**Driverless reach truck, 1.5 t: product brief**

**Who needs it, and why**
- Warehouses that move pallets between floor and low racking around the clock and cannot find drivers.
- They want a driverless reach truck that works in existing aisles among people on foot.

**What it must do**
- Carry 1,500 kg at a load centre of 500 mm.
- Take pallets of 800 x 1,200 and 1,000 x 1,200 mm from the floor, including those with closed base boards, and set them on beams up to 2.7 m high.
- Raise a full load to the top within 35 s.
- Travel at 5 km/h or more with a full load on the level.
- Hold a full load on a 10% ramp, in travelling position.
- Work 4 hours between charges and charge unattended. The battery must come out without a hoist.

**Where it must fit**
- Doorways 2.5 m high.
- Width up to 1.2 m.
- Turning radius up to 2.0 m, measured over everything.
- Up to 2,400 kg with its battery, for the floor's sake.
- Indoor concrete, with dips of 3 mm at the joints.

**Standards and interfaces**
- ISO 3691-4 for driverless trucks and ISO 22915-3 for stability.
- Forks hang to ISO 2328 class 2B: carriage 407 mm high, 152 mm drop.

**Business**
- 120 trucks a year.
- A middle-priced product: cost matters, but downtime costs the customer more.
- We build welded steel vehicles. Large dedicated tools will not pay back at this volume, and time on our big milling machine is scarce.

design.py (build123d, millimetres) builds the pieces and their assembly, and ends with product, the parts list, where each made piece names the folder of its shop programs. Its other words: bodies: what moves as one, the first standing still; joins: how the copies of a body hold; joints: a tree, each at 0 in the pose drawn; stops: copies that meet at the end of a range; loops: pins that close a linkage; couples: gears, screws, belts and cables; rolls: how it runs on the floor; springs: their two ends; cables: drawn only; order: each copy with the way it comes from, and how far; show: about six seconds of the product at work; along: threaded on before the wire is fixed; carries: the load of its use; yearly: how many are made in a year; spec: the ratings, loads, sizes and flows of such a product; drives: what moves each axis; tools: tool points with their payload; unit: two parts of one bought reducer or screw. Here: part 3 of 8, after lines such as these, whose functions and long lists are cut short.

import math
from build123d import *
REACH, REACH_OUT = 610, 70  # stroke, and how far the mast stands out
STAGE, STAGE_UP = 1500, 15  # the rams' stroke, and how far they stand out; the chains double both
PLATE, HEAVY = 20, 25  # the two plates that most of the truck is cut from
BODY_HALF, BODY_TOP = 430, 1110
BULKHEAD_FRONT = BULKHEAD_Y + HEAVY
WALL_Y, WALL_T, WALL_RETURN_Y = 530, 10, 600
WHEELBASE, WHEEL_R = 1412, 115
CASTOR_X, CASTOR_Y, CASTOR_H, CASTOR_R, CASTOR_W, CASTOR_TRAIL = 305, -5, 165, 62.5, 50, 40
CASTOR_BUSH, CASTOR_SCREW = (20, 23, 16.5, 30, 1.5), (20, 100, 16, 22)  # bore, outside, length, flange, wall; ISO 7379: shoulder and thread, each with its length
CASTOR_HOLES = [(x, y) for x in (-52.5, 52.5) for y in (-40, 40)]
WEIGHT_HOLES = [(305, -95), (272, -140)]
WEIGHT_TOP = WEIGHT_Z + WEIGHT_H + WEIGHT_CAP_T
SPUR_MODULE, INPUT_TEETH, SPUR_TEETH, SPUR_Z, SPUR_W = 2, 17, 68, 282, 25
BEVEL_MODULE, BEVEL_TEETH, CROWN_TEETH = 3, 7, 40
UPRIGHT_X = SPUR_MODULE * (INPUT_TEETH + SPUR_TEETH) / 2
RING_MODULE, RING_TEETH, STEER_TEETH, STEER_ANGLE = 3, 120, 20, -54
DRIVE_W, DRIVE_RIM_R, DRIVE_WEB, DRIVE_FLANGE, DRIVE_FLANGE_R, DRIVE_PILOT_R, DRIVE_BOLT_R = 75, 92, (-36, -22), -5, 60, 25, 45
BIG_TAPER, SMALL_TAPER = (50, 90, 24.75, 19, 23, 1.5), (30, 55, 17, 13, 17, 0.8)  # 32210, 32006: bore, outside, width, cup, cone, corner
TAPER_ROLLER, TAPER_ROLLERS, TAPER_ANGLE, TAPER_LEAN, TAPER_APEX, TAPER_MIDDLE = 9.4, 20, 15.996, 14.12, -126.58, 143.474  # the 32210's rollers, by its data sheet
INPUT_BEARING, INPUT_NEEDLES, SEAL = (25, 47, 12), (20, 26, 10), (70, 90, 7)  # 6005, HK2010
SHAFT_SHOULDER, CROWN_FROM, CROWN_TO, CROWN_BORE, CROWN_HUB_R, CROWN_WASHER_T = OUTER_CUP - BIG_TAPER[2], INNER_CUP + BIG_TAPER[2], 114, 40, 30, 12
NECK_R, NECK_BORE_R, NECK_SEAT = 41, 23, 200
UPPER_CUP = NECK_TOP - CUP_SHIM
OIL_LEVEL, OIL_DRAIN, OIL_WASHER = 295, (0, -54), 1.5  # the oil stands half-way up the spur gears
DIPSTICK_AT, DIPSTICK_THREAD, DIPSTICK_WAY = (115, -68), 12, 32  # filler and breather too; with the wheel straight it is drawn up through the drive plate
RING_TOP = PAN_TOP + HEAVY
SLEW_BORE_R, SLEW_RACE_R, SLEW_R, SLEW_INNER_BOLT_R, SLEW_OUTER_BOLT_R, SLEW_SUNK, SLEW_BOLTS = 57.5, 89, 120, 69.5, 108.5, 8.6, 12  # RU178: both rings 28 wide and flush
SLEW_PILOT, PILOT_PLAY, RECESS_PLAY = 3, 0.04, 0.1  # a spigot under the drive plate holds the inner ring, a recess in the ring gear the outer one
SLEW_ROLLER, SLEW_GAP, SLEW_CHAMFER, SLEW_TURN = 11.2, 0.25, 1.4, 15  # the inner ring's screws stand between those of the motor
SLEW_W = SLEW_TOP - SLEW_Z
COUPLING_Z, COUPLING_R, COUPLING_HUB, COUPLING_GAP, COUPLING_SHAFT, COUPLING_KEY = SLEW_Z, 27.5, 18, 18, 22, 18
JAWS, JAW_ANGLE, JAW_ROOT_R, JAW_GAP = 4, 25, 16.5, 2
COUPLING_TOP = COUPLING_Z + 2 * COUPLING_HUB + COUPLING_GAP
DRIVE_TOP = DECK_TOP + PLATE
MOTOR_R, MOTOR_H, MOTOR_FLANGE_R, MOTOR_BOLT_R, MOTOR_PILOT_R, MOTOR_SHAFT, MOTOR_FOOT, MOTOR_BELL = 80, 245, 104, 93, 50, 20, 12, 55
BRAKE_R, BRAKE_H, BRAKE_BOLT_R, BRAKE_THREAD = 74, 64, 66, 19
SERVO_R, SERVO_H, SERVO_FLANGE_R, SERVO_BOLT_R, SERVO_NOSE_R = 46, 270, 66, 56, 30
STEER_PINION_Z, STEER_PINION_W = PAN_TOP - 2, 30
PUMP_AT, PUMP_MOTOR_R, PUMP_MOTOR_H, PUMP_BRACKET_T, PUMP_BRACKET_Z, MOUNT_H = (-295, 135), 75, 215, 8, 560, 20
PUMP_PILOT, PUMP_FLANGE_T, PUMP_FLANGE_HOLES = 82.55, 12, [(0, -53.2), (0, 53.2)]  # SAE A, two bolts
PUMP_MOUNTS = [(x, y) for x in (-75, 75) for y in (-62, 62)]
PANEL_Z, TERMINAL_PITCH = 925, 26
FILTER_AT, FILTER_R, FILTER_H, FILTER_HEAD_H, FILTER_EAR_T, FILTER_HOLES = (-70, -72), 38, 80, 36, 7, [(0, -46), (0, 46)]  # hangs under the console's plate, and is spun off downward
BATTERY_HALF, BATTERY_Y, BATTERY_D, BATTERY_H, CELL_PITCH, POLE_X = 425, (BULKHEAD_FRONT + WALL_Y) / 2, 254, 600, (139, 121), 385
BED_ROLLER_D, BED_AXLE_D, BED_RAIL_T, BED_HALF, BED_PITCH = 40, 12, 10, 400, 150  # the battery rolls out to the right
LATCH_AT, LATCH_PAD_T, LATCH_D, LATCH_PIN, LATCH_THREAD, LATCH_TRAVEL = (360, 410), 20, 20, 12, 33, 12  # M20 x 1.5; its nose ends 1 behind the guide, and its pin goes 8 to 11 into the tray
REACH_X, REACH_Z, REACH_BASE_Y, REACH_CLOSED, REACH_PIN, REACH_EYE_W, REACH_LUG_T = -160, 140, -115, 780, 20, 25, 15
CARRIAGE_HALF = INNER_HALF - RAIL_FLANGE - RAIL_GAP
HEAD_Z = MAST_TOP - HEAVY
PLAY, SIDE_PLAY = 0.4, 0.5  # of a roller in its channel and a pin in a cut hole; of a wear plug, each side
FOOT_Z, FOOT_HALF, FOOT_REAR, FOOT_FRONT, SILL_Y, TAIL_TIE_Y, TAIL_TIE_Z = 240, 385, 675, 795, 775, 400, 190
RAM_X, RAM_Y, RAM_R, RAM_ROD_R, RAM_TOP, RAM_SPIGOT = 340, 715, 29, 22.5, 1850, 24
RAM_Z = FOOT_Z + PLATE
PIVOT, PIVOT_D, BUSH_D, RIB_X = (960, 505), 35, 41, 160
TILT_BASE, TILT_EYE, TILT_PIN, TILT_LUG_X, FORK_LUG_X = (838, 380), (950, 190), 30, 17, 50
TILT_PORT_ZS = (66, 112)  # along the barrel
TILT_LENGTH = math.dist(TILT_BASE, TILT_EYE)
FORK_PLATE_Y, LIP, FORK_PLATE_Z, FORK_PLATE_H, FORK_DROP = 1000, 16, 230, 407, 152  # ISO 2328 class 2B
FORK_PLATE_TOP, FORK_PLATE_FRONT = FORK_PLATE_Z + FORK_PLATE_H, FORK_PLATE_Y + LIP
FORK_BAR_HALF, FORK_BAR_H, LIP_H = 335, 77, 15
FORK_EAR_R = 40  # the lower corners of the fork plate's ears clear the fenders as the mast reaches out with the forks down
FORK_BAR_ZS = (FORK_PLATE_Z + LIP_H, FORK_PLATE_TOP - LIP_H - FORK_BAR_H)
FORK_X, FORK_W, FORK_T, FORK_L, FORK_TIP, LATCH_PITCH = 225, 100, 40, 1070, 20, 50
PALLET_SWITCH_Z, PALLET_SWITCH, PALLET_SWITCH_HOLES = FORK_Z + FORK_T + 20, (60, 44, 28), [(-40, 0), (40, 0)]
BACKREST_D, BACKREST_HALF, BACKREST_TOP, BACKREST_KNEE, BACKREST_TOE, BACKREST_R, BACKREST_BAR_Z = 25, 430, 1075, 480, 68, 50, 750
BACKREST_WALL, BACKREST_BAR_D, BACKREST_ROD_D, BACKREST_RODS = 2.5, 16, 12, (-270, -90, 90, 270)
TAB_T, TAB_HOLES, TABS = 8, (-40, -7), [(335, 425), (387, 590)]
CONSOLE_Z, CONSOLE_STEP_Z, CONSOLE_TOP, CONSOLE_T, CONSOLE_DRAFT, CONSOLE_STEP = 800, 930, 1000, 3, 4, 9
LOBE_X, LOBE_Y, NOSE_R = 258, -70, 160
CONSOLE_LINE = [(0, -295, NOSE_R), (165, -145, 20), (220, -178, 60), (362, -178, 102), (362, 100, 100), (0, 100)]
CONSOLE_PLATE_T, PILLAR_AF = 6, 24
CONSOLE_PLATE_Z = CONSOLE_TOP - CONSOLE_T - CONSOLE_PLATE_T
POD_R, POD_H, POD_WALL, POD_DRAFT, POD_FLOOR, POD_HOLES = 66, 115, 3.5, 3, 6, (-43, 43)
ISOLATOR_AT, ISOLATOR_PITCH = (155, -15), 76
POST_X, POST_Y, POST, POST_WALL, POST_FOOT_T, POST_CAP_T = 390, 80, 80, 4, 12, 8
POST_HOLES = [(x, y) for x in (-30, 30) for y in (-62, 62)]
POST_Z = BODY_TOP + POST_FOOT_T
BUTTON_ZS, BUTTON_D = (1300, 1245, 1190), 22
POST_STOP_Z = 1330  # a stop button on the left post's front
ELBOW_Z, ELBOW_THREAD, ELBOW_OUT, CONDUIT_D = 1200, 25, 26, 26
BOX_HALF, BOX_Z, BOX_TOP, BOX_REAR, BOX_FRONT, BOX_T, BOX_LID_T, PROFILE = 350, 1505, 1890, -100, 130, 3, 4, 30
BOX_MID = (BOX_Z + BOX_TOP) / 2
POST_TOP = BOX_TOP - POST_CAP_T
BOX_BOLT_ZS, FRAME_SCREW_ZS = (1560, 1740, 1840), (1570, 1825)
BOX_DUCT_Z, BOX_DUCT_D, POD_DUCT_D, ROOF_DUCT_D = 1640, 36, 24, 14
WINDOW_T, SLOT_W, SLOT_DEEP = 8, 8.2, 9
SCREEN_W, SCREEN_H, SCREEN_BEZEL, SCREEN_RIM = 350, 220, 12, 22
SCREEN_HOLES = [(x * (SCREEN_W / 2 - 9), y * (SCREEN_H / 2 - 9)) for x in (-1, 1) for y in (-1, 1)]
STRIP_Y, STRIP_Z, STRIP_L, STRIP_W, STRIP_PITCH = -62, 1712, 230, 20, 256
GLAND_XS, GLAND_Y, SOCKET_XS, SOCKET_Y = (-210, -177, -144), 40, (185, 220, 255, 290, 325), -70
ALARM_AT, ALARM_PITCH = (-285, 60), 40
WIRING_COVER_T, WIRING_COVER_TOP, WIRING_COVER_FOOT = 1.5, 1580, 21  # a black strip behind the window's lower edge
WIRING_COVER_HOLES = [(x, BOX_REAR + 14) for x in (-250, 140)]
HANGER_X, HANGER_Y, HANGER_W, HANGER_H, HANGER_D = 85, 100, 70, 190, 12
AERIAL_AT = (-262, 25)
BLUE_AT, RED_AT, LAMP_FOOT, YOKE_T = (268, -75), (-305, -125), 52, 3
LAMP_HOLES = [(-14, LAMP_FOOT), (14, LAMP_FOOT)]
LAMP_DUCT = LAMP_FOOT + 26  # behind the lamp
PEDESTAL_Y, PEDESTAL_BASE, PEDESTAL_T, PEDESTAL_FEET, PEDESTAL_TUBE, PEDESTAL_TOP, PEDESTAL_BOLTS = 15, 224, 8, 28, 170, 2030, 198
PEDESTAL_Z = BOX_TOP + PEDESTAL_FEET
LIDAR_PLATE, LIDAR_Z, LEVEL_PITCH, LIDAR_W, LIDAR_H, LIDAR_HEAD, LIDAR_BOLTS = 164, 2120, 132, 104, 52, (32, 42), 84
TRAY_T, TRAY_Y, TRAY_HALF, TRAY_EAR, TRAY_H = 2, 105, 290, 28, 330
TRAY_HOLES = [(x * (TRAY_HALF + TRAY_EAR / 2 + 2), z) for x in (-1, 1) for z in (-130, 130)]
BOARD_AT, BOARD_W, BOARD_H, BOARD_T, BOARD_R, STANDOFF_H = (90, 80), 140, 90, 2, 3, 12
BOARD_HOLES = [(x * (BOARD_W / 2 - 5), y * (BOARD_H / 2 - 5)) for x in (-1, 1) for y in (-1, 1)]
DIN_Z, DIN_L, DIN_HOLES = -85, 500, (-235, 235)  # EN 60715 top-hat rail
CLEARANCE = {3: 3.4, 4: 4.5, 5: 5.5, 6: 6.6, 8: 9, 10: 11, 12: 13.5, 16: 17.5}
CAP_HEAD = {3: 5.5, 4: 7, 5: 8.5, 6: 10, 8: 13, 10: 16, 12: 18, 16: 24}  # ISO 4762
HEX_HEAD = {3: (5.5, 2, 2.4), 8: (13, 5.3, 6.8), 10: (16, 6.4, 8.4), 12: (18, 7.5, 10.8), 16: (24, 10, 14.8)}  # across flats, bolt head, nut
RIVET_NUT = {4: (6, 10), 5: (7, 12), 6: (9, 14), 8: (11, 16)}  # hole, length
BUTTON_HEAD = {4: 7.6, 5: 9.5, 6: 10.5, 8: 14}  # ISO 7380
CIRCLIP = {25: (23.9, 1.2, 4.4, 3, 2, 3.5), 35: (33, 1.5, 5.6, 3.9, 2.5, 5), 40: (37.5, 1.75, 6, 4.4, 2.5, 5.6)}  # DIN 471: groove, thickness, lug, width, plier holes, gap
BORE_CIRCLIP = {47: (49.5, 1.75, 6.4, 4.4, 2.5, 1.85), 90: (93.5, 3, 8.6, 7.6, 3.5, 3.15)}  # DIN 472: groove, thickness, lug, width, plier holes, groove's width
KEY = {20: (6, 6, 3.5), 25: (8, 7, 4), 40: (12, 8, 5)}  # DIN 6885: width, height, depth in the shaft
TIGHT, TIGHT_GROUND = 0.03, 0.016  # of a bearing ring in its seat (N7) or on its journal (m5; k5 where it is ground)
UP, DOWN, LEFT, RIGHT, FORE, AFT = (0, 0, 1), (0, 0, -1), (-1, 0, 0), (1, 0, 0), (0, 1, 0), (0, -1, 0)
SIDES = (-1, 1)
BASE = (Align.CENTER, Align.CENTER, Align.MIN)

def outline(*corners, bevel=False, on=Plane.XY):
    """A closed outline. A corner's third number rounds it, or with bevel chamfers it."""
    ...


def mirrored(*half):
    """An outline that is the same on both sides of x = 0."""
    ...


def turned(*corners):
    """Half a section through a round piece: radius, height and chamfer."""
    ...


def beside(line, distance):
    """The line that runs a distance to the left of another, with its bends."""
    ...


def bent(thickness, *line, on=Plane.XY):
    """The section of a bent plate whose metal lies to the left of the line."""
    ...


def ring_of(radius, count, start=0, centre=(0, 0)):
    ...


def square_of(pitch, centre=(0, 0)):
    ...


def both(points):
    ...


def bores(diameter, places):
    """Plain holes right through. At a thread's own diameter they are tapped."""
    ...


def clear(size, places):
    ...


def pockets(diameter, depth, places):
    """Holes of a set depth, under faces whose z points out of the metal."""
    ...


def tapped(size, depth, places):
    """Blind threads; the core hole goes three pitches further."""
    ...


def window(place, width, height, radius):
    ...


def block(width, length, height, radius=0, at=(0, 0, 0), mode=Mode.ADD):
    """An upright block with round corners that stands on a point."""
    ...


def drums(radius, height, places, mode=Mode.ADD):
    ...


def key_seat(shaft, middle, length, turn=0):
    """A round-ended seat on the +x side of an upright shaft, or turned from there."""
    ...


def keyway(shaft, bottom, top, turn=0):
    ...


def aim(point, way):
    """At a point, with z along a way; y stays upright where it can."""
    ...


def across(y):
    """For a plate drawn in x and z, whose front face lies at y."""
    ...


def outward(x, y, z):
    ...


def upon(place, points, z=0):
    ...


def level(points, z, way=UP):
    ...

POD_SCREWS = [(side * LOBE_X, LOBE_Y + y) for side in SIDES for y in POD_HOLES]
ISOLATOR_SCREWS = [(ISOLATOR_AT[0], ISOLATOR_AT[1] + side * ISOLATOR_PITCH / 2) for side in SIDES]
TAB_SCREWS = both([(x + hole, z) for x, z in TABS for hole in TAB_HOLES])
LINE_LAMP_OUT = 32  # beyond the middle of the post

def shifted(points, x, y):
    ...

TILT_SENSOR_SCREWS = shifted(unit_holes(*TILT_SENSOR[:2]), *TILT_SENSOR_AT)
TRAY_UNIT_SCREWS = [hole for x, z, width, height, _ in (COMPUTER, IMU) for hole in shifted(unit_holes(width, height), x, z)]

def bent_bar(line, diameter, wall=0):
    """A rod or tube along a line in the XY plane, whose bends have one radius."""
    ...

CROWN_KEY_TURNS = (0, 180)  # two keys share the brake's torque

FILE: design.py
def make_pivot_bush():
    bore, seat, flange = PIVOT_D / 2 + 0.05, BUSH_D / 2 + 0.025, CARRIAGE_HALF - PLATE - RIB_X - HEAVY - 0.5
    with BuildPart() as bush:
        revolve(turned((bore, -HEAVY, 0.5), (seat, -HEAVY, 0.5), (seat, 0), (26, 0), (26, flange, 0.5), (bore, flange, 0.5)), Axis.Z)
        pockets(3.5, 6, [aim((0, seat, -HEAVY / 2), FORE)])  # lies under the grease nipple
    return bush.part


def make_fork_plate():
    low, top, tongue = FORK_PLATE_Z, FORK_PLATE_TOP, PALLET_SWITCH_Z - PALLET_SWITCH[1] / 2
    with BuildPart() as plate:
        extrude(mirrored((FORK_LUG_X + PLATE + 8, tongue, 6), (FORK_LUG_X + PLATE + 8, low, 6), (340, low, 5), (340, low + 52, 8), (425, low + 52, FORK_EAR_R), (425, low + 140, 8), (345, low + 140, 10),
                         (345, top - 92, 10), (402, top - 92, 8), (402, top, 5)), amount=LIP)
        for x, width in ((0, 80), (-115, 70), (115, 70)):
            window((x, (low + top) / 2), width, 190, 25)
        for side in SIDES:
            for x in (FORK_X - 2 * LATCH_PITCH, FORK_X - LATCH_PITCH, FORK_X):
                window((side * x, top), 17, 24, 3)  # notches for the forks' latches
        bores(10, TAB_SCREWS)
        tapped(5, 10, level(TILT_SENSOR_SCREWS, LIP))
        bores(5, shifted(PALLET_SWITCH_HOLES, 0, PALLET_SWITCH_Z))
    return plate.part


def make_fork_bar():
    with BuildPart() as bar:
        extrude(mirrored((FORK_BAR_HALF, 0, 5), (FORK_BAR_HALF, FORK_BAR_H, 5)), amount=HEAVY)
    return bar.part


def make_fork_rib():
    (y, z), low, high = PIVOT, FORK_BAR_ZS[0] + FORK_BAR_H, FORK_BAR_ZS[1]
    with BuildPart() as rib:
        extrude(outline((FORK_PLATE_Y, low), (FORK_PLATE_Y, high), (y - 38, high, 30), (y - 38, z - 30, 60), (FORK_PLATE_Y - HEAVY, low)), amount=HEAVY)
        bores(BUSH_D, [PIVOT])
        pockets(6, high - z, [aim((y, high, HEAVY / 2), FORE)])  # for a grease nipple
    return rib.part


def make_fork_lug():
    """A rib from the tilt cylinder's pin up to the upper bar; it is notched round the lower bar and welded along the plate."""
    (y, z), (low, high), neck = TILT_EYE, FORK_BAR_ZS, PIVOT[0] + PIVOT_D / 2 + 4.5
    notch = [(FORK_PLATE_Y, low), (FORK_PLATE_Y - HEAVY, low), (FORK_PLATE_Y - HEAVY, low + FORK_BAR_H), (FORK_PLATE_Y, low + FORK_BAR_H)]
    with BuildPart() as lug:
        extrude(outline((FORK_PLATE_Y, z - 32), *notch, (FORK_PLATE_Y, high), (neck, high), (neck, PIVOT[1] - 25, 40), (y - 31, low + FORK_BAR_H + 18, 60), (y - 31, z - 32, 28)), amount=PLATE)
        bores(TILT_PIN + PLAY, [TILT_EYE])
    return lug.part


BACKREST_SIDE = [(BACKREST_HALF - BACKREST_TOE, BACKREST_KNEE - BACKREST_TOE), (BACKREST_HALF, BACKREST_KNEE, BACKREST_R), (BACKREST_HALF, BACKREST_TOP, BACKREST_R)]
BACKREST_LINE = BACKREST_SIDE + [(-c[0], *c[1:]) for c in reversed(BACKREST_SIDE)]
BACKREST_BAR_L = 2 * BACKREST_HALF - BACKREST_D
BACKREST_ROD_L = BACKREST_TOP - BACKREST_BAR_Z - (BACKREST_D + BACKREST_BAR_D) / 2


def make_backrest():
    return bent_bar(BACKREST_LINE, BACKREST_D, BACKREST_WALL)


def round_bar(diameter, length):
    with BuildPart() as bar:
        Cylinder(diameter / 2, length, align=BASE)
    return bar.part


def make_backrest_bar():
    return round_bar(BACKREST_BAR_D, BACKREST_BAR_L)


def make_backrest_rod():
    return round_bar(BACKREST_ROD_D, BACKREST_ROD_L)


def make_backrest_tab():
    with BuildPart() as tab:
        block(110, 46, TAB_T, 6)
        clear(10, [(x, 0) for x in TAB_HOLES])
    return tab.part


# ================================================================ console
def console_plan(inset, z):
    """A round nose between two round shoulders."""
    line = [(-c[0], *c[1:]) for c in reversed(CONSOLE_LINE[1:])] + CONSOLE_LINE
    return outline(*beside(line, inset)[1:-1], on=Plane.XY.offset(z))


def console_body(wall, below=0):
    """The console's outside, or with a wall its inside: a drafted belly, a ledge and a crowned top."""
    slope = math.tan(math.radians(CONSOLE_DRAFT))
    ledge, crown = (CONSOLE_STEP_Z - CONSOLE_Z) * slope + wall, 18 - wall
    brow = ledge + CONSOLE_STEP + (CONSOLE_TOP - 18 - CONSOLE_STEP_Z - 2 * CONSOLE_STEP) * slope
    rows = [(wall - below * slope, CONSOLE_Z - below), (ledge, CONSOLE_STEP_Z - wall / 3), (ledge + CONSOLE_STEP, CONSOLE_STEP_Z + 2 * CONSOLE_STEP - wall / 3), (brow, CONSOLE_TOP - 18)]
    with BuildPart() as body:
        loft([console_plan(inset, z) for inset, z in rows], ruled=True)
        turns = [math.radians(15 * k) for k in range(6)]
        loft([console_plan(brow + crown * (1 - math.cos(a)), CONSOLE_TOP - 18 + crown * math.sin(a) / math.sin(turns[-1])) for a in turns])
    return body.part


def make_console():
    with BuildPart() as console:
        add(console_body(0))
        add(console_body(CONSOLE_T, 1), mode=Mode.SUBTRACT)
        pockets(8, 10, level(POD_SCREWS + ISOLATOR_SCREWS, CONSOLE_TOP))
        pockets(POD_DUCT_D, 10, level(both(WEIGHT_HOLES[:1]) + both([(LOBE_X, LOBE_Y)]), CONSOLE_TOP))
    return console.part


def make_console_plate():
    with BuildPart() as plate:
        extrude(mirrored((LOBE_X + 65, LOBE_Y - 60, 45), (LOBE_X + 65, LOBE_Y + 60, 45), (ISOLATOR_AT[0] + 40, ISOLATOR_AT[1] + 55, 20)), amount=CONSOLE_PLATE_T)
        for side in SIDES:
            window((side * (NOSE_R + 5), LOBE_Y - 58), 80, 70, 30)
        bores(6, POD_SCREWS + ISOLATOR_SCREWS + shifted(FILTER_HOLES, *FILTER_AT))
        clear(10, both(WEIGHT_HOLES[:1]))
        bores(POD_DUCT_D, both([(LOBE_X, LOBE_Y)]))
    return plate.part


PILLAR_H = CONSOLE_PLATE_Z - WEIGHT_TOP


def make_pillar():
    with BuildPart() as pillar:
        with BuildSketch():
            RegularPolygon(PILLAR_AF / 2, 6, major_radius=False)
        extrude(amount=PILLAR_H)
        tapped(10, 22, level([(0, 0)], PILLAR_H))
        tapped(16, 26, level([(0, 0)], 0, DOWN))
    return pillar.part


POD_WELLS = [(0, y) for y in POD_HOLES]


def pod_room():
    with BuildPart() as room:
        Cone(POD_R - POD_WALL, POD_R - POD_DRAFT - POD_WALL, POD_H - POD_WALL, align=BASE)
        fillet(room.edges().sort_by(Axis.Z)[-1], 8 - POD_WALL)
        with Locations(*POD_WELLS):
            Cone(6 + POD_WALL, 8.2 + POD_WALL, POD_H, align=BASE, mode=Mode.SUBTRACT)
    return room.part

def make_pod():
    with BuildPart() as pod:
        Cone(POD_R, POD_R - POD_DRAFT, POD_H, align=BASE)
        fillet(pod.edges().sort_by(Axis.Z)[-1], 8)
        add(pod_room(), mode=Mode.SUBTRACT)
        with Locations(*level(POD_WELLS, POD_FLOOR)):
            Cone(6, 8, POD_H - POD_FLOOR, align=BASE, mode=Mode.SUBTRACT)  # wells for its screws
        bores(8.2, POD_WELLS)
        bores(BUTTON_D + 0.4, [(0, 0)])  # a 22 mm panel hole
    return pod.part


# ================================================================ tower
def square_tube(width, wall, length):
    with BuildPart() as tube:
        block(width, width, length, 2 * wall)
        block(width - 2 * wall, width - 2 * wall, length, wall, mode=Mode.SUBTRACT)
    return tube.part


def post(side):
    with BuildPart() as tube:
        add(square_tube(POST, POST_WALL, POST_TOP - POST_Z))
        inner = aim((-side * POST / 2, 0, -POST_Z), (-side, 0, 0))
        pockets(RIVET_NUT[8][0], POST_WALL, upon(inner, [(0, z) for z in BOX_BOLT_ZS]))
        pockets(BOX_DUCT_D, POST_WALL, upon(inner, [(0, BOX_DUCT_Z)]))
        if side > 0:
            pockets(BUTTON_D, POST_WALL, [aim((0, -POST / 2, z - POST_Z), AFT) for z in BUTTON_ZS])  # M22 x 1.5
        else:
            pockets(ELBOW_THREAD, POST_WALL, [aim((-POST / 2, 0, ELBOW_Z - POST_Z), LEFT)])  # M25 x 1.5
            pockets(BUTTON_D, POST_WALL, [aim((0, POST / 2, POST_STOP_Z - POST_Z), FORE)])  # M22 x 1.5
    return tube.part


def make_left_post():
    return post(-1)


def make_right_post():
    return post(1)


def make_post_foot():
    with BuildPart() as foot:
        block(POST + 20, 2 * POST, POST_FOOT_T, 8)
        clear(10, POST_HOLES)
        bores(50, [(0, 0)])
    return foot.part


def make_post_cap():
    with BuildPart() as cap:
        block(POST, POST, POST_CAP_T, 2 * POST_WALL)
        bores(6, shifted(LAMP_HOLES, 0, -LINE_LAMP_OUT))
        bores(10, [(0, 4)])
    return cap.part


BOX_WALL_Z = BOX_Z + BOX_LID_T
FRAME_NUTS = upon(across(BOX_REAR), both([(BOX_HALF - PROFILE / 2, z) for z in FRAME_SCREW_ZS]))


def make_box_shell():
    lip, radius = BOX_HALF - PROFILE, 2 * BOX_T
    plan = bent(BOX_T, (lip, BOX_REAR), (BOX_HALF, BOX_REAR, radius), (BOX_HALF, BOX_FRONT, radius), (-BOX_HALF, BOX_FRONT, radius), (-BOX_HALF, BOX_REAR, radius), (-lip, BOX_REAR), on=Plane.XY.offset(BOX_WALL_Z))
    with BuildPart() as shell:
        extrude(plan, amount=BOX_TOP - BOX_Z - 2 * BOX_LID_T)
        clear(8, [aim((0, POST_Y, z), RIGHT) for z in BOX_BOLT_ZS])
        bores(BOX_DUCT_D, [aim((0, POST_Y, BOX_DUCT_Z), RIGHT)])
        bores(RIVET_NUT[4][0], [aim((0, STRIP_Y, STRIP_Z + side * STRIP_PITCH / 2), RIGHT) for side in SIDES])
        with BuildSketch(Plane.YZ):
            with Locations((STRIP_Y, STRIP_Z)):
                RectangleRounded(STRIP_W + 1, STRIP_L + 1, 3)
        extrude(amount=BOX_HALF, both=True, mode=Mode.SUBTRACT)
        with BuildSketch(Plane.XZ.offset(-BOX_FRONT)):
            with Locations((0, BOX_Z + 22), (0, BOX_TOP - 22)):
                with GridLocations(70, 0, 7, 1):
                    SlotOverall(50, 6)  # vents
        extrude(amount=BOX_T, mode=Mode.SUBTRACT)
        pockets(RIVET_NUT[6][0], BOX_T, FRAME_NUTS)
        pockets(CLEARANCE[5], BOX_T, upon(across(BOX_FRONT - BOX_T), shifted(TRAY_HOLES, 0, BOX_MID)))
    return shell.part


def box_plan():
    return mirrored((BOX_HALF, BOX_REAR, 2 * BOX_T), (BOX_HALF, BOX_FRONT, 2 * BOX_T))


ALARM_SCREWS = [(ALARM_AT[0], ALARM_AT[1] + side * ALARM_PITCH / 2) for side in SIDES]
ROOF_LAMP_SCREWS = shifted(LAMP_HOLES, *BLUE_AT) + shifted(LAMP_HOLES, *RED_AT)
ROOF_DUCTS = [(0, PEDESTAL_Y), *shifted((BLUE_AT, RED_AT), 0, LAMP_DUCT)]
PEDESTAL_SCREWS = square_of(PEDESTAL_BOLTS, (0, PEDESTAL_Y))


def make_box_floor():
    with BuildPart() as floor:
        extrude(box_plan(), amount=BOX_LID_T)
        bores(20, [(x, GLAND_Y) for x in GLAND_XS])  # M20 x 1.5
        bores(16, [(x, SOCKET_Y) for x in SOCKET_XS])  # M16 x 1.5
        clear(5, ALARM_SCREWS)
        bores(4, WIRING_COVER_HOLES)
    return floor.part


def make_wiring_cover():
    side = bent(WIRING_COVER_T, (BOX_REAR, WIRING_COVER_TOP - BOX_WALL_Z), (BOX_REAR, 0, 2.5 * WIRING_COVER_T), (BOX_REAR + WIRING_COVER_FOOT, 0), on=Plane.YZ)
    with BuildPart() as cover:
        extrude(side, amount=BOX_HALF - PROFILE - 2, both=True)
        clear(4, WIRING_COVER_HOLES)
    return cover.part


def make_box_roof():
    with BuildPart() as roof:
        extrude(box_plan(), amount=BOX_LID_T)
        bores(RIVET_NUT[6][0], ROOF_LAMP_SCREWS + PEDESTAL_SCREWS)
        bores(16, [AERIAL_AT])  # M16 x 1.5
        bores(ROOF_DUCT_D, ROOF_DUCTS)
    return roof.part


HANGER_LINE = [(-HANGER_W / 2, 0), (-HANGER_W / 2, -HANGER_H, 18), (HANGER_W / 2, -HANGER_H, 18), (HANGER_W / 2, 0)]


def make_cable_hanger():
    return bent_bar(HANGER_LINE, HANGER_D)


def profile_corners():
    """A 30 x 30 aluminium profile with four 8 mm slots."""
    half, mouth, floor = PROFILE / 2, SLOT_W / 2, PROFILE / 2 - SLOT_DEEP
    side = [(half, 2 - half), (half, -mouth), (half - 2, -mouth), (half - 2, -8), (half - 5, -8), (floor, -mouth), (floor, mouth), (half - 5, 8), (half - 2, 8), (half - 2, mouth), (half, mouth), (half, half - 2)]
    return [corner for c, s in ((1, 0), (0, 1), (-1, 0), (0, -1)) for corner in ((c * x - s * y, s * x + c * y) for x, y in side)]


PROFILE_CORE, STILE_L = 6.8, BOX_TOP - BOX_Z - 2 * PROFILE


def make_frame_rail():
    with BuildPart() as rail:
        extrude(outline(*profile_corners()), amount=BOX_HALF, both=True)
        bores(PROFILE_CORE, [(0, 0)])
        clear(8, [aim((0, 0, side * (BOX_HALF - PROFILE / 2)), FORE) for side in SIDES])
    return rail.part


def make_frame_stile():
    with BuildPart() as stile:
        extrude(outline(*profile_corners()), amount=STILE_L / 2, both=True)
        bores(PROFILE_CORE, [(0, 0)])
        pockets(8, 20, level([(0, 0)], STILE_L / 2) + level([(0, 0)], -STILE_L / 2, DOWN))
        clear(6, [aim((0, 0, z - BOX_MID), FORE) for z in FRAME_SCREW_ZS])
    return stile.part


def make_window():
    with BuildPart() as pane:
        block(2 * (BOX_HALF - PROFILE + SLOT_DEEP) - 1, STILE_L + 2 * SLOT_DEEP - 1, WINDOW_T, 2)
        window((0, 0), SCREEN_W - 2 * SCREEN_RIM + 1, SCREEN_H - 2 * SCREEN_RIM + 1, 6)
        clear(4, SCREEN_HOLES)
    return pane.part


def make_electronics_tray():
    foot, ear = BOX_FRONT - BOX_T - TRAY_T, TRAY_HALF + TRAY_EAR
    face = across(TRAY_Y)
    with BuildPart() as tray:
        extrude(bent(TRAY_T, (-ear, foot), (-TRAY_HALF, foot, TRAY_T), (-TRAY_HALF, TRAY_Y, 2 * TRAY_T), (TRAY_HALF, TRAY_Y, 2 * TRAY_T), (TRAY_HALF, foot, TRAY_T), (ear, foot)), amount=TRAY_H / 2, both=True)
        pockets(RIVET_NUT[5][0], TRAY_T, upon(across(foot), TRAY_HOLES))
        pockets(RIVET_NUT[4][0], TRAY_T, upon(face, TRAY_UNIT_SCREWS + [(x, DIN_Z) for x in DIN_HOLES]))
        pockets(CLEARANCE[3], TRAY_T, upon(face, shifted(BOARD_HOLES, *BOARD_AT)))
    return tray.part


def make_controller_board():
    with BuildPart() as board:
        block(BOARD_W, BOARD_H, BOARD_T, BOARD_R)
        bores(3.2, BOARD_HOLES)
    return board.part


def make_pedestal_base():
    with BuildPart() as base:
        block(PEDESTAL_BASE, PEDESTAL_BASE, PEDESTAL_T, 10)
        clear(6, square_of(PEDESTAL_BOLTS))
        bores(30, [(0, 0)])
    return base.part


PEDESTAL_H = PEDESTAL_TOP - PEDESTAL_Z - 2 * PEDESTAL_T


def make_pedestal_tube():
    return square_tube(PEDESTAL_TUBE, POST_WALL, PEDESTAL_H)


def make_pedestal_top():
    with BuildPart() as top:
        block(PEDESTAL_TUBE + 12, PEDESTAL_TUBE + 12, PEDESTAL_T, 12)
        bores(10, square_of(LEVEL_PITCH))
        bores(30, [(0, 0)])
    return top.part


def make_lidar_plate():
    with BuildPart() as plate:
        block(LIDAR_PLATE, LIDAR_PLATE, PEDESTAL_T, 12)
        clear(10, square_of(LEVEL_PITCH))
        clear(5, square_of(LIDAR_BOLTS))
        bores(LIDAR_W - 8, [(0, 0)])
    return plate.part


# ================================================================ standard parts
def make_screw(standard, size, length):
    """The head bears on z = 0."""
    with BuildPart() as screw:
        revolve(turned((0, -length), (size / 2, -length, min(0.6, 0.12 * size)), (size / 2, 0), (0, 0)), Axis.Z)
        if standard == "ISO4017":
            with BuildSketch():
                RegularPolygon(HEX_HEAD[size][0] / 2, 6, major_radius=False)
            extrude(amount=HEX_HEAD[size][1])
        elif standard != "ROD":
            top = {"ISO4762": size, "ISO4026": 0}.get(standard, 0.55 * size)
            if standard == "ISO4762":
                revolve(turned((0, 0), (CAP_HEAD[size] / 2, 0), (CAP_HEAD[size] / 2, top, 0.1 * size), (0, top)), Axis.Z)
            if standard == "ISO7380":
                rim = BUTTON_HEAD[size] / 2
                revolve(turned((0, 0), (rim, 0), (rim, 0.15 * top), (0.85 * rim, 0.55 * top), (0.5 * rim, top), (0, top)), Axis.Z)
            with BuildSketch(Plane.XY.offset(top)):
                RegularPolygon((0.4 if standard == "ISO4762" else 0.28) * size, 6, major_radius=False)
            extrude(amount=-0.55 * (top or size), mode=Mode.SUBTRACT)
    return screw.part


def hexagon(across_flats, bottom, top):
    with BuildSketch(Plane.XY.offset(bottom)) as section:
        RegularPolygon(across_flats / 2, 6, major_radius=False)
    extrude(section.sketch, amount=top - bottom)


def make_nut(size):
    with BuildPart() as nut:
        hexagon(HEX_HEAD[size][0], 0, HEX_HEAD[size][2])
        bores(size, [(0, 0)])
    return nut.part


def make_circlip(shaft):
    floor, (thickness, lug, width, hole, gap) = CIRCLIP[shaft][0] / 2, CIRCLIP[shaft][1:]
    out = gap / 2 + hole
    with BuildPart() as clip:
        with BuildSketch() as flat:
            with Locations((0, 0.2 * width)):
                Circle(floor + 0.8 * width)
            with Locations(*both([(out, -0.6 * floor)])):
                Rectangle(2 * hole, floor + lug, align=(Align.CENTER, Align.MAX))
            Circle(floor + lug, mode=Mode.INTERSECT)
            Circle(floor, mode=Mode.SUBTRACT)
            Rectangle(gap, floor + 2 * lug, align=(Align.CENTER, Align.MAX), mode=Mode.SUBTRACT)
            fillet(flat.vertices(), 0.15 * width)
            with Locations(*both([(out, -math.sqrt((floor + lug - hole) ** 2 - out ** 2))])):
                Circle(hole / 2, mode=Mode.SUBTRACT)  # for the pliers
        extrude(amount=thickness)
    return clip.part


def make_bore_circlip(bore):
    floor, thickness, lug, width, hole, _ = BORE_CIRCLIP[bore]
    rim, gap = floor / 2, bore / 4
    out = gap / 2 + hole
    with BuildPart() as clip:
        with BuildSketch():
            Circle(rim)
            with Locations((0, -0.2 * width)):
                Circle(rim - 0.8 * width, mode=Mode.SUBTRACT)
            with Locations(*both([(out, -0.6 * rim)])):
                Rectangle(2 * hole, rim, align=(Align.CENTER, Align.MAX))
            Circle(rim, mode=Mode.INTERSECT)
            Circle(rim - lug, mode=Mode.SUBTRACT)
            Rectangle(gap, 2 * rim, align=(Align.CENTER, Align.MAX), mode=Mode.SUBTRACT)
            with Locations(*both([(out, -math.sqrt((rim - lug + hole) ** 2 - out ** 2))])):
                Circle(hole / 2, mode=Mode.SUBTRACT)  # for the pliers
        extrude(amount=thickness)
    return clip.part


def make_key(shaft, length):
    width, height, depth = KEY[shaft]
    with BuildPart() as key:
        with BuildSketch(Plane.YZ.offset(shaft / 2 - depth)):
            SlotOverall(length, width, rotation=90)
        extrude(amount=height)
    return key.part


def race(bore, outside, width, gap):
    """Where a ball bearing's rings meet; the balls are a ridge on the inner one."""
    middle, ball = min((bore + outside) / 4, bore / 2 + 12) + gap, min(width / 4, 3)
    return [(middle, 0), (middle, width / 2 - ball), (middle + ball, width / 2), (middle, width / 2 + ball), (middle, width)]


def make_inner_ring(bore, outside, width):
    with BuildPart() as ring:
        revolve(turned((bore / 2, 0, 0.6), *race(bore, outside, width, -1.5), (bore / 2, width, 0.6)), Axis.Z)
    return ring.part


def make_outer_ring(bore, outside, width):
    with BuildPart() as ring:
        revolve(turned((outside / 2, 0, 0.8), *race(bore, outside, width, -1.45), (outside / 2, width, 0.8)), Axis.Z)
    return ring.part


def make_cup(bore, outside, width, cup, cone, corner):
    """A taper roller bearing's outer ring, its back on z = 0."""
    with BuildPart() as ring:
        revolve(turned((outside / 2 - 5.5, 0), (outside / 2, 0, corner), (outside / 2, cup), (outside / 2 - 2, cup)), Axis.Z)
    return ring.part


def make_cone(bore, outside, width, cup, cone, corner):
    front = width - cone
    with BuildPart() as ring:
        revolve(turned((bore / 2, front), (bore / 2 + 3.5, front), (bore / 2 + 3.5, front + 1), (outside / 2 - 5.54 + 3.5 * (front + 1) / cup, front + 1), (outside / 2 - 2.04, cup),
                       (bore / 2 + 5, width - 1), (bore / 2 + 5, width), (bore / 2, width, corner)), Axis.Z)
    return ring.part


def make_large_cup():
    _, outside, _, cup, _, corner = BIG_TAPER
    slope = math.tan(math.radians(TAPER_ANGLE))
    with BuildPart() as ring:
        Cylinder(outside / 2, cup, align=BASE)
        fillet(ring.edges().filter_by(GeomType.CIRCLE).sort_by(Axis.Z)[0], corner)
        Cone(0.04 - TAPER_APEX * slope, 0.04 + (cup - TAPER_APEX) * slope, cup, align=BASE, mode=Mode.SUBTRACT)
    return ring.part


def make_large_cone():
    bore, outside, width, _, cone, corner = BIG_TAPER
    half = math.radians(TAPER_ANGLE - TAPER_LEAN)  # the roller's own taper
    slope, long = math.tan(math.radians(TAPER_LEAN) - half), 0.68 * cone
    low, high = width - 0.87 * cone, width - 0.19 * cone  # the raceway lies between two ribs
    r_low, r_high = ((z - TAPER_APEX) * slope + 0.05 for z in (low, high))
    cage, flare, wall, rib = (bore + outside) / 4 + 0.2 * TAPER_ROLLER, 0.41 * cone * math.tan(math.radians(TAPER_LEAN)), 0.12 * TAPER_ROLLER, 0.35 * TAPER_ROLLER
    with BuildPart() as ring:
        with Locations((0, 0, (low + high) / 2)):
            Cone(cage - flare, cage + flare, 0.82 * cone)
            Cone(cage - flare - wall, cage + flare - wall, 0.82 * cone, mode=Mode.SUBTRACT)
        with Locations(*[Rot(0, 0, 360 * k / TAPER_ROLLERS) * Pos(0, 0, TAPER_APEX) * Rot(0, TAPER_LEAN, 0) * Pos(0, 0, TAPER_MIDDLE) for k in range(TAPER_ROLLERS)]):
            Cone((TAPER_MIDDLE - long / 2) * math.tan(half), (TAPER_MIDDLE + long / 2) * math.tan(half), long)
        revolve(outline((bore / 2, width - cone), (r_low + wall, width - cone), (r_low + wall, low), (r_low, low), (r_high, high), (r_high + rib, high), (r_high + rib, width), (bore / 2, width, corner), on=Plane.XZ), Axis.Z)
    return ring.part


def make_ring(bore, outside, width):
    with BuildPart() as ring:
        Cylinder(outside / 2, width, align=BASE)
        bores(bore, [(0, 0)])
    return ring.part


def make_shaft_seal():
    bore, outside, width = SEAL[0] / 2 - 0.4, SEAL[1] / 2 + 0.12, SEAL[2]
    with BuildPart() as seal:
        revolve(turned((bore + 2, 0), (outside, 0, 0.5), (outside, width, 0.5), (outside - 2, width), (outside - 2, 2), (bore + 4, 2), (bore + 3, width - 1), (bore, width - 1), (bore, width - 2)), Axis.Z)
    return seal.part


def make_tyre(bore, width, radius=WHEEL_R):
    with BuildPart() as tyre:
        revolve(outline((bore, 0), (radius, 0, 7), (radius, width, 7), (bore, width), on=Plane.XZ), Axis.Z)
    return tyre.part


# ================================================================ bought units: running gear
def make_drive_rim():
    half, (web, flange) = DRIVE_W / 2, DRIVE_WEB
    with BuildPart() as rim:
        revolve(turned((DRIVE_PILOT_R, web), (70, web), (72, -half), (DRIVE_RIM_R, -half), (DRIVE_RIM_R, half), (78, half), (70, flange, 4), (DRIVE_PILOT_R, flange)), Axis.Z)
        clear(12, ring_of(DRIVE_BOLT_R, 5))
    return rim.part


def make_crown_wheel():
    pitch, apex = BEVEL_MODULE * CROWN_TEETH / 2, UPRIGHT_X
    slope = BEVEL_TEETH / CROWN_TEETH
    with BuildPart() as crown:  # drawn to its pitch cone
        revolve(turned((CROWN_BORE / 2, CROWN_FROM, 0.5), (CROWN_HUB_R, CROWN_FROM), (CROWN_HUB_R, apex + 14), (pitch - 20, apex + 14), (pitch - 20, apex + (pitch - 20) * slope + 0.2),
                       (pitch, apex + pitch * slope + 0.2), (pitch, apex + 26), (CROWN_HUB_R, apex + 26), (CROWN_HUB_R, CROWN_TO), (CROWN_BORE / 2, CROWN_TO)), Axis.Z)
        for turn in CROWN_KEY_TURNS:
            keyway(CROWN_BORE, CROWN_FROM, CROWN_TO, turn)
    return crown.part


SPUR_KEY = (25, SPUR_Z + SPUR_W / 2, 22)


def make_bevel_pinion():
    pitch, slope, seat = BEVEL_MODULE * CROWN_TEETH / 2, BEVEL_TEETH / CROWN_TEETH, (SMALL_TAPER[0] + TIGHT) / 2
    low, high, top = NECK_SEAT + SMALL_TAPER[2], UPPER_CUP - SMALL_TAPER[2], SPUR_Z + SPUR_W - 0.5
    with BuildPart() as pinion:  # drawn to its pitch cone
        revolve(turned((0, WHEEL_R + pitch - 20), ((pitch - 20) * slope, WHEEL_R + pitch - 20), (pitch * slope, WHEEL_R + pitch), (pitch * slope, WHEEL_R + pitch + 8), (seat, NECK_SEAT - 4),
                       (seat, low), (19, low), (19, high), (seat, high), (seat, SPUR_Z), (SPUR_KEY[0] / 2, SPUR_Z), (SPUR_KEY[0] / 2, top, 0.5), (0, top)), Axis.Z)
        key_seat(*SPUR_KEY)
        pockets(8, 18, [(0, 0, top)])
    return pinion.part


def slew_race(radius):
    """The V in which the rollers run; they are drawn as one ridge on the inner ring."""
    half = 0.707 * SLEW_ROLLER
    return [(radius, SLEW_W / 2 - half), (radius + half, SLEW_W / 2), (radius, SLEW_W / 2 + half)]


def make_slew_inner():
    race, rim = slew_race(SLEW_RACE_R), SLEW_RACE_R - SLEW_GAP
    with BuildPart() as ring:
        revolve(turned((SLEW_BORE_R, 0, SLEW_CHAMFER), (rim, 0), (rim, race[0][1]), *race, (rim, race[-1][1]), (rim, SLEW_W), (SLEW_BORE_R, SLEW_W, SLEW_CHAMFER)), Axis.Z)
        bores(8, ring_of(SLEW_INNER_BOLT_R, SLEW_BOLTS))
    return ring.part


def make_slew_outer():
    rim, screws = SLEW_RACE_R + SLEW_GAP, ring_of(SLEW_OUTER_BOLT_R, SLEW_BOLTS)
    with BuildPart() as ring:
        revolve(turned((SLEW_R, 0, SLEW_CHAMFER), (rim, 0), *slew_race(rim), (rim, SLEW_W), (SLEW_R, SLEW_W, SLEW_CHAMFER)), Axis.Z)
        clear(8, screws)
        pockets(CAP_HEAD[8] + 1, SLEW_SUNK, level(screws, SLEW_W))
    return ring.part


def jaws(radius, angle, count, start, bottom, height):
    """Sectors round the coupling's axis, from the jaws' root out to a radius."""
    for k in range(count):
        section = outline((JAW_ROOT_R, bottom), (radius, bottom), (radius, bottom + height), (JAW_ROOT_R, bottom + height), on=Plane.XZ)
        revolve(Rot(0, 0, start + 360 * k / count - angle / 2) * section, Axis.Z, angle)


def make_coupling_hub():
    with BuildPart() as hub:
        revolve(turned(((MOTOR_SHAFT - TIGHT_GROUND) / 2, 0, 0.5), (COUPLING_R, 0, 1), (COUPLING_R, COUPLING_HUB), ((MOTOR_SHAFT - TIGHT_GROUND) / 2, COUPLING_HUB)), Axis.Z)
        jaws(COUPLING_R, JAW_ANGLE, JAWS, 90 / JAWS, COUPLING_HUB, COUPLING_GAP - JAW_GAP)
        keyway(MOTOR_SHAFT, 0, COUPLING_HUB)
    return hub.part


def make_coupling_spider():
    with BuildPart() as spider:
        revolve(turned((13.5, JAW_GAP), (JAW_ROOT_R, JAW_GAP), (JAW_ROOT_R, COUPLING_GAP - JAW_GAP), (13.5, COUPLING_GAP - JAW_GAP)), Axis.Z)
        jaws(COUPLING_R - 0.5, 180 / JAWS - JAW_ANGLE, 2 * JAWS, 0, JAW_GAP, COUPLING_GAP - 2 * JAW_GAP)
        drums(2, COUPLING_GAP, ring_of(COUPLING_R - 5, 2 * JAWS))  # pips that space the hubs
    return spider.part


def make_dipstick():
    with BuildPart() as plug:
        revolve(turned((0, OIL_LEVEL - 10 - RING_TOP), (1.5, OIL_LEVEL - 10 - RING_TOP), (1.5, -12), (DIPSTICK_THREAD / 2, -12, 0.8), (DIPSTICK_THREAD / 2, 0), (9, 0), (9, 3), (5, 3), (5, 13),
                       (7.5, 13), (7.5, 17, 1.5), (0, 17)), Axis.Z)
        hexagon(17, 3, 11)
    return plug.part


def cooling_slots(radius, bottom, height, count):
    with Locations((0, 0, bottom)):
        with PolarLocations(radius, count, 180 / count):
            Box(16, 9, height, align=BASE, mode=Mode.SUBTRACT)


def make_motor_stator():
    top, pilot, recess = MOTOR_H - MOTOR_BELL, MOTOR_PILOT_R - PILOT_PLAY / 2, COUPLING_TOP - DRIVE_TOP + 2
    with BuildPart() as stator:
        revolve(turned((MOTOR_SHAFT / 2 + 2.55, recess), (COUPLING_R + 6, recess), (COUPLING_R + 6, -8), (pilot, -8, 1), (pilot, 0), (MOTOR_FLANGE_R, 0), (MOTOR_FLANGE_R, MOTOR_FOOT, 1), (MOTOR_R, MOTOR_FOOT),
                       (MOTOR_R, top), (45.5, top), (45.5, 30), (MOTOR_SHAFT / 2 + 2.55, 30)), Axis.Z)
        clear(8, ring_of(MOTOR_BOLT_R, 6))
        drums(3.5, top - MOTOR_FOOT, [(x, y, MOTOR_FOOT) for x, y in ring_of(MOTOR_R + 2.5, 4, 45)])  # tie rods
        block(72, 24, 44, 5, at=(0, MOTOR_R + 4, top - 60))  # terminal board
        drums(6, 14, [aim((k * TERMINAL_PITCH, MOTOR_R + 16, top - 38), FORE) for k in (-1, 0, 1)])
    return stator.part


def make_motor_bell():
    bottom = MOTOR_H - MOTOR_BELL
    with BuildPart() as bell:
        revolve(turned((45.5, bottom), (MOTOR_R + 6, bottom), (MOTOR_R + 6, MOTOR_H, 5), (MOTOR_SHAFT / 2 + 2.55, MOTOR_H), (MOTOR_SHAFT / 2 + 2.55, bottom + 20), (45.5, bottom + 20)), Axis.Z)
        cooling_slots(MOTOR_R + 6, bottom + 12, MOTOR_BELL - 22, 24)
        pockets(6, BRAKE_THREAD, level(ring_of(BRAKE_BOLT_R, 3, 90), MOTOR_H))
    return bell.part


MOTOR_KEY, BRAKE_KEY = (MOTOR_SHAFT, COUPLING_TOP - DRIVE_TOP - COUPLING_SHAFT / 2, COUPLING_KEY), (MOTOR_SHAFT, MOTOR_H + 20, 18)


def make_motor_rotor():
    shaft, journal, shoulder, top = MOTOR_SHAFT / 2, MOTOR_SHAFT / 2 + 2.5, COUPLING_TOP - DRIVE_TOP, MOTOR_H - MOTOR_BELL + 19.9
    low = shoulder - COUPLING_SHAFT
    with BuildPart() as rotor:
        revolve(turned((0, low), (shaft, low, 1), (shaft, shoulder), (journal, shoulder), (journal, 30.1), (45, 30.1), (45, top), (journal, top), (journal, MOTOR_H + 10), (shaft, MOTOR_H + 10), (shaft, MOTOR_H + 40, 1), (0, MOTOR_H + 40)), Axis.Z)
        key_seat(*MOTOR_KEY)
        key_seat(*BRAKE_KEY)
    return rotor.part


def make_brake_body():
    with BuildPart() as body:
        revolve(turned((20, 0), (BRAKE_R, 0), (BRAKE_R, 9), (BRAKE_R - 2, 9), (BRAKE_R - 2, 25), (BRAKE_R, 25), (BRAKE_R, BRAKE_H, 2), (20, BRAKE_H), (20, 18.1), (BRAKE_R - 15, 18.1), (BRAKE_R - 15, 9), (20, 9)), Axis.Z)
        clear(6, ring_of(BRAKE_BOLT_R, 3, 90))
    return body.part


def make_brake_disc():
    with BuildPart() as disc:
        revolve(turned((MOTOR_SHAFT / 2, 10), (17, 10), (17, 9.05), (BRAKE_R - 16, 9.05), (BRAKE_R - 16, 18.05), (17, 18.05), (17, 30), (MOTOR_SHAFT / 2, 30)), Axis.Z)
        keyway(MOTOR_SHAFT, 9, 30)
    return disc.part


SERVO_NOSE = STEER_PINION_Z + STEER_PINION_W + 6 - DRIVE_TOP
SERVO_KEY = (MOTOR_SHAFT, STEER_PINION_Z + STEER_PINION_W / 2 - DRIVE_TOP, 25)


def make_servo_case():
    pilot = SERVO_NOSE_R - PILOT_PLAY / 2
    with BuildPart() as case:
        revolve(turned((14.05, SERVO_NOSE), (pilot, SERVO_NOSE, 1), (pilot, 0), (SERVO_FLANGE_R, 0), (SERVO_FLANGE_R, 10, 1), (SERVO_R - 2, 10), (SERVO_R - 2, 100), (SERVO_R, 100),
                       (SERVO_R, 125), (SERVO_R - 3, 125), (SERVO_R - 3, 215), (SERVO_R, 215), (SERVO_R, 245, 2), (30, 245), (30, SERVO_H, 3), (0, SERVO_H), (0, 40.1), (30.2, 40.1), (30.2, 19.9), (14.05, 19.9)), Axis.Z)
        cooling_slots(SERVO_R + 3, 220, 18, 12)
        clear(8, ring_of(SERVO_BOLT_R, 3, STEER_ANGLE + 60))
    return case.part


def make_servo_output():
    low, shoulder = STEER_PINION_Z - DRIVE_TOP + 0.5, STEER_PINION_Z + STEER_PINION_W - DRIVE_TOP
    with BuildPart() as output:
        revolve(turned((0, low), (MOTOR_SHAFT / 2, low, 0.5), (MOTOR_SHAFT / 2, shoulder), (14, shoulder), (14, 20), (30, 20), (30, 40), (0, 40)), Axis.Z)
        key_seat(*SERVO_KEY)
        pockets(8, 16, level([(0, 0)], low, DOWN))
    return output.part


def make_castor_plate():
    with BuildPart() as plate:
        block(135, 110, 6, 10, at=(0, 0, CASTOR_H - 6))
        revolve(turned((0, CASTOR_H - 6), (36, CASTOR_H - 6), (36, CASTOR_H - 16), (12, CASTOR_H - 16), (12, CASTOR_H - 26.2), (22, CASTOR_H - 26.2), (22, CASTOR_H - 32), (0, CASTOR_H - 32)), Axis.Z)
        clear(10, CASTOR_HOLES)
    return plate.part


def make_castor_fork():
    top, half = CASTOR_H - 16.1, CASTOR_W / 2 + 3
    with BuildPart() as fork:
        extrude(outline((-36, top), (-36, top - 25, 10), (CASTOR_TRAIL - 8, CASTOR_R - 18, 14), (CASTOR_TRAIL + 22, CASTOR_R - 18, 14), (44, top), on=Plane.YZ), amount=half + 6, both=True)
        block(2 * half, 200, top - 10, mode=Mode.SUBTRACT)
        bores(24.1, [(0, 0)])
        revolve(turned((0, -half), (15, -half), (15, -CASTOR_W / 2 - 0.1), (10, -CASTOR_W / 2 - 0.1), (10, CASTOR_W / 2 + 0.1), (15, CASTOR_W / 2 + 0.1), (15, half), (0, half)).moved(aim((0, CASTOR_TRAIL, CASTOR_R), RIGHT)),
                Axis((0, CASTOR_TRAIL, CASTOR_R), RIGHT))
    return fork.part


def make_castor_bush():
    bore, outside, length, flange, wall = CASTOR_BUSH
    inner, seat = bore / 2 + 0.02, (outside + TIGHT) / 2
    with BuildPart() as bush:
        revolve(turned((inner, wall - length), (seat, wall - length, 0.5), (seat, 0), (flange / 2, 0), (flange / 2, wall), (inner, wall, 0.5)), Axis.Z)
    return bush.part


def make_shoulder_screw():
    diameter, length, size, thread = CASTOR_SCREW
    shoulder, neck = diameter / 2 - 0.01, size / 2 - 1.4
    with BuildPart() as screw:
        revolve(turned((0, -thread), (size / 2, -thread, 1), (size / 2, -4.8), (neck, -4.8), (neck, 0), (shoulder, 0, 0.5), (shoulder, length), (15, length), (15, length + 14, 1), (0, length + 14)), Axis.Z)
        with BuildSketch(Plane.XY.offset(length + 14)):
            RegularPolygon(5, 6, major_radius=False)
        extrude(amount=-8.8, mode=Mode.SUBTRACT)
    return screw.part


BED_AXLE_L = WALL_Y - BULKHEAD_FRONT - 1
BED_ROLLER_L = BED_AXLE_L - 2 * BED_RAIL_T - 3


def make_bed_axle():
    with BuildPart() as axle:
        Cylinder(BED_AXLE_D / 2, BED_AXLE_L)
        Cylinder(BED_AXLE_D, BED_ROLLER_L - 20.2)
    return axle.part


def make_bed_roller():
    with BuildPart() as roller:
        Cylinder(BED_ROLLER_D / 2, BED_ROLLER_L)
        bores(BED_AXLE_D + 0.1, [(0, 0)])
        Cylinder(BED_AXLE_D + 0.05, BED_ROLLER_L - 20, mode=Mode.SUBTRACT)
    return roller.part


def make_latch_body():
    with BuildPart() as body:
        revolve(turned((0, -LATCH_THREAD), (LATCH_D / 2, -LATCH_THREAD, 0.9), (LATCH_D / 2, 0), (0, 0)), Axis.Z)
        hexagon(22, 0, 10)
        bores(LATCH_PIN + 0.06, [(0, 0)])
    return body.part


def make_latch_plunger():
    tip = -LATCH_THREAD - LATCH_TRAVEL
    with BuildPart() as plunger:
        revolve(turned((0, tip), (LATCH_PIN / 2, tip, 1), (LATCH_PIN / 2, 10), (10, 10), (10, 21), (16.5, 30), (16.5, 42, 5), (0, 42)), Axis.Z)
    return plunger.part


def make_gate_buffer():
    with BuildPart() as buffer:  # squeezed by 1 against the battery's tray
        block(150, 40, BODY_HALF - BATTERY_HALF + 1, 5)
    return buffer.part


# ================================================================ bought units: hydraulics
def cylinder_eye(pin, width, at):
    with Locations((0, 0, at)):
        Cylinder(pin, width, rotation=(0, 90, 0))
        Cylinder(pin / 2 + 0.05, 2 * width, rotation=(0, 90, 0), mode=Mode.SUBTRACT)


def cylinder_barrel(bore, tube, rod, pin, width, floor, room, gland):
    """Its eye is at the origin with the pin along x; the rod points along z."""
    with BuildPart() as barrel:
        block(width, 1.4 * pin, 0.5 * pin + 7, at=(0, 0, 0.7 * pin))
        revolve(turned((0, 1.2 * pin + 2), (tube / 2, 1.2 * pin + 2, 2), (tube / 2, floor + room + gland, 2), (rod / 2 + 0.05, floor + room + gland), (rod / 2 + 0.05, floor + room),
                       (bore / 2, floor + room), (bore / 2, floor), (0, floor)), Axis.Z)
        cylinder_eye(pin, width, 0)
    return barrel.part


def cylinder_rod(bore, rod, pin, width, start, piston, eye):
    with BuildPart() as part:
        revolve(turned((0, start), (bore / 2 - 0.05, start), (bore / 2 - 0.05, start + piston), (rod / 2, start + piston), (rod / 2, eye - 1.2 * pin - 2, 1), (0, eye - 1.2 * pin - 2)), Axis.Z)
        block(0.7 * rod, 0.6 * rod, 0.5 * pin + 4, at=(0, 0, eye - 1.2 * pin - 3))
        cylinder_eye(pin, width, eye)
    return part.part


REACH_PORTS = (265, 300)  # along the barrel, behind the bulkhead

def make_reach_barrel():
    with BuildPart() as barrel:
        add(cylinder_barrel(40, 50, 25, REACH_PIN, REACH_EYE_W, 45, REACH + 35, 50))
        drums(11, 18, [aim((22, 0, z), RIGHT) for z in REACH_PORTS])
        drums(4, REACH + 30, [(27, 0, 50)])  # the pipes to its two ends
    return barrel.part


def make_reach_rod():
    return cylinder_rod(40, 25, REACH_PIN, REACH_EYE_W, 45 + REACH_OUT, 35, REACH_CLOSED + REACH_OUT)


TILT_IN, TILT_OUT = 7, 13  # the stroke to either side of level forks


def make_tilt_barrel():
    with BuildPart() as barrel:
        add(cylinder_barrel(80, 95, 45, TILT_PIN, 2 * TILT_LUG_X - 2, 58, TILT_IN + 40 + TILT_OUT, 36))
        drums(10, 14, [aim((side * 44, 0, z), (side, 0, 0)) for side, z in zip(SIDES, TILT_PORT_ZS)])
    return barrel.part


def make_tilt_rod():
    return cylinder_rod(80, 45, TILT_PIN, 2 * FORK_LUG_X - 2, 58 + TILT_IN, 40, TILT_LENGTH)


RAM_FLOOR, RAM_PISTON = RAM_Z + 20, 30


def make_ram_barrel():
    gland = RAM_FLOOR + STAGE + RAM_PISTON
    with BuildPart() as barrel:
        revolve(turned((0, FOOT_Z + 4), (RAM_SPIGOT / 2, FOOT_Z + 4, 1), (RAM_SPIGOT / 2, RAM_Z), (RAM_R, RAM_Z, 1), (RAM_R, gland - 20), (RAM_R + 4, gland - 20),
                       (RAM_R + 4, RAM_TOP, 2), (RAM_ROD_R + 0.05, RAM_TOP), (RAM_ROD_R + 0.05, gland), (25, gland), (25, RAM_FLOOR), (0, RAM_FLOOR)), Axis.Z)
        pockets(12, 12, outward(RAM_R, 0, RAM_FLOOR - 9))  # its ports
    return barrel.part


def make_ram_rod():
    low = RAM_FLOOR + STAGE_UP
    with BuildPart() as rod:
        revolve(turned((0, low), (24.95, low), (24.95, low + RAM_PISTON), (RAM_ROD_R, low + RAM_PISTON), (RAM_ROD_R, HEAD_Z, 1), (0, HEAD_Z)), Axis.Z)
        pockets(16, 32, [(0, 0, HEAD_Z)])
    return rod.part


def make_pump_motor():
    with BuildPart() as motor:
        block(180, 156, 10, 14)
        drums(PUMP_MOTOR_R, PUMP_MOTOR_H - 45, [(0, 0, 0)])
        drums(PUMP_MOTOR_R - 10, PUMP_MOTOR_H - 37, [(0, 0, 0)])
        pockets(PUMP_PILOT, 7, level([(0, 0)], 0, DOWN))
        pockets(10, 16, level(PUMP_FLANGE_HOLES, 0, DOWN))
        clear(8, PUMP_MOUNTS)
    return motor.part
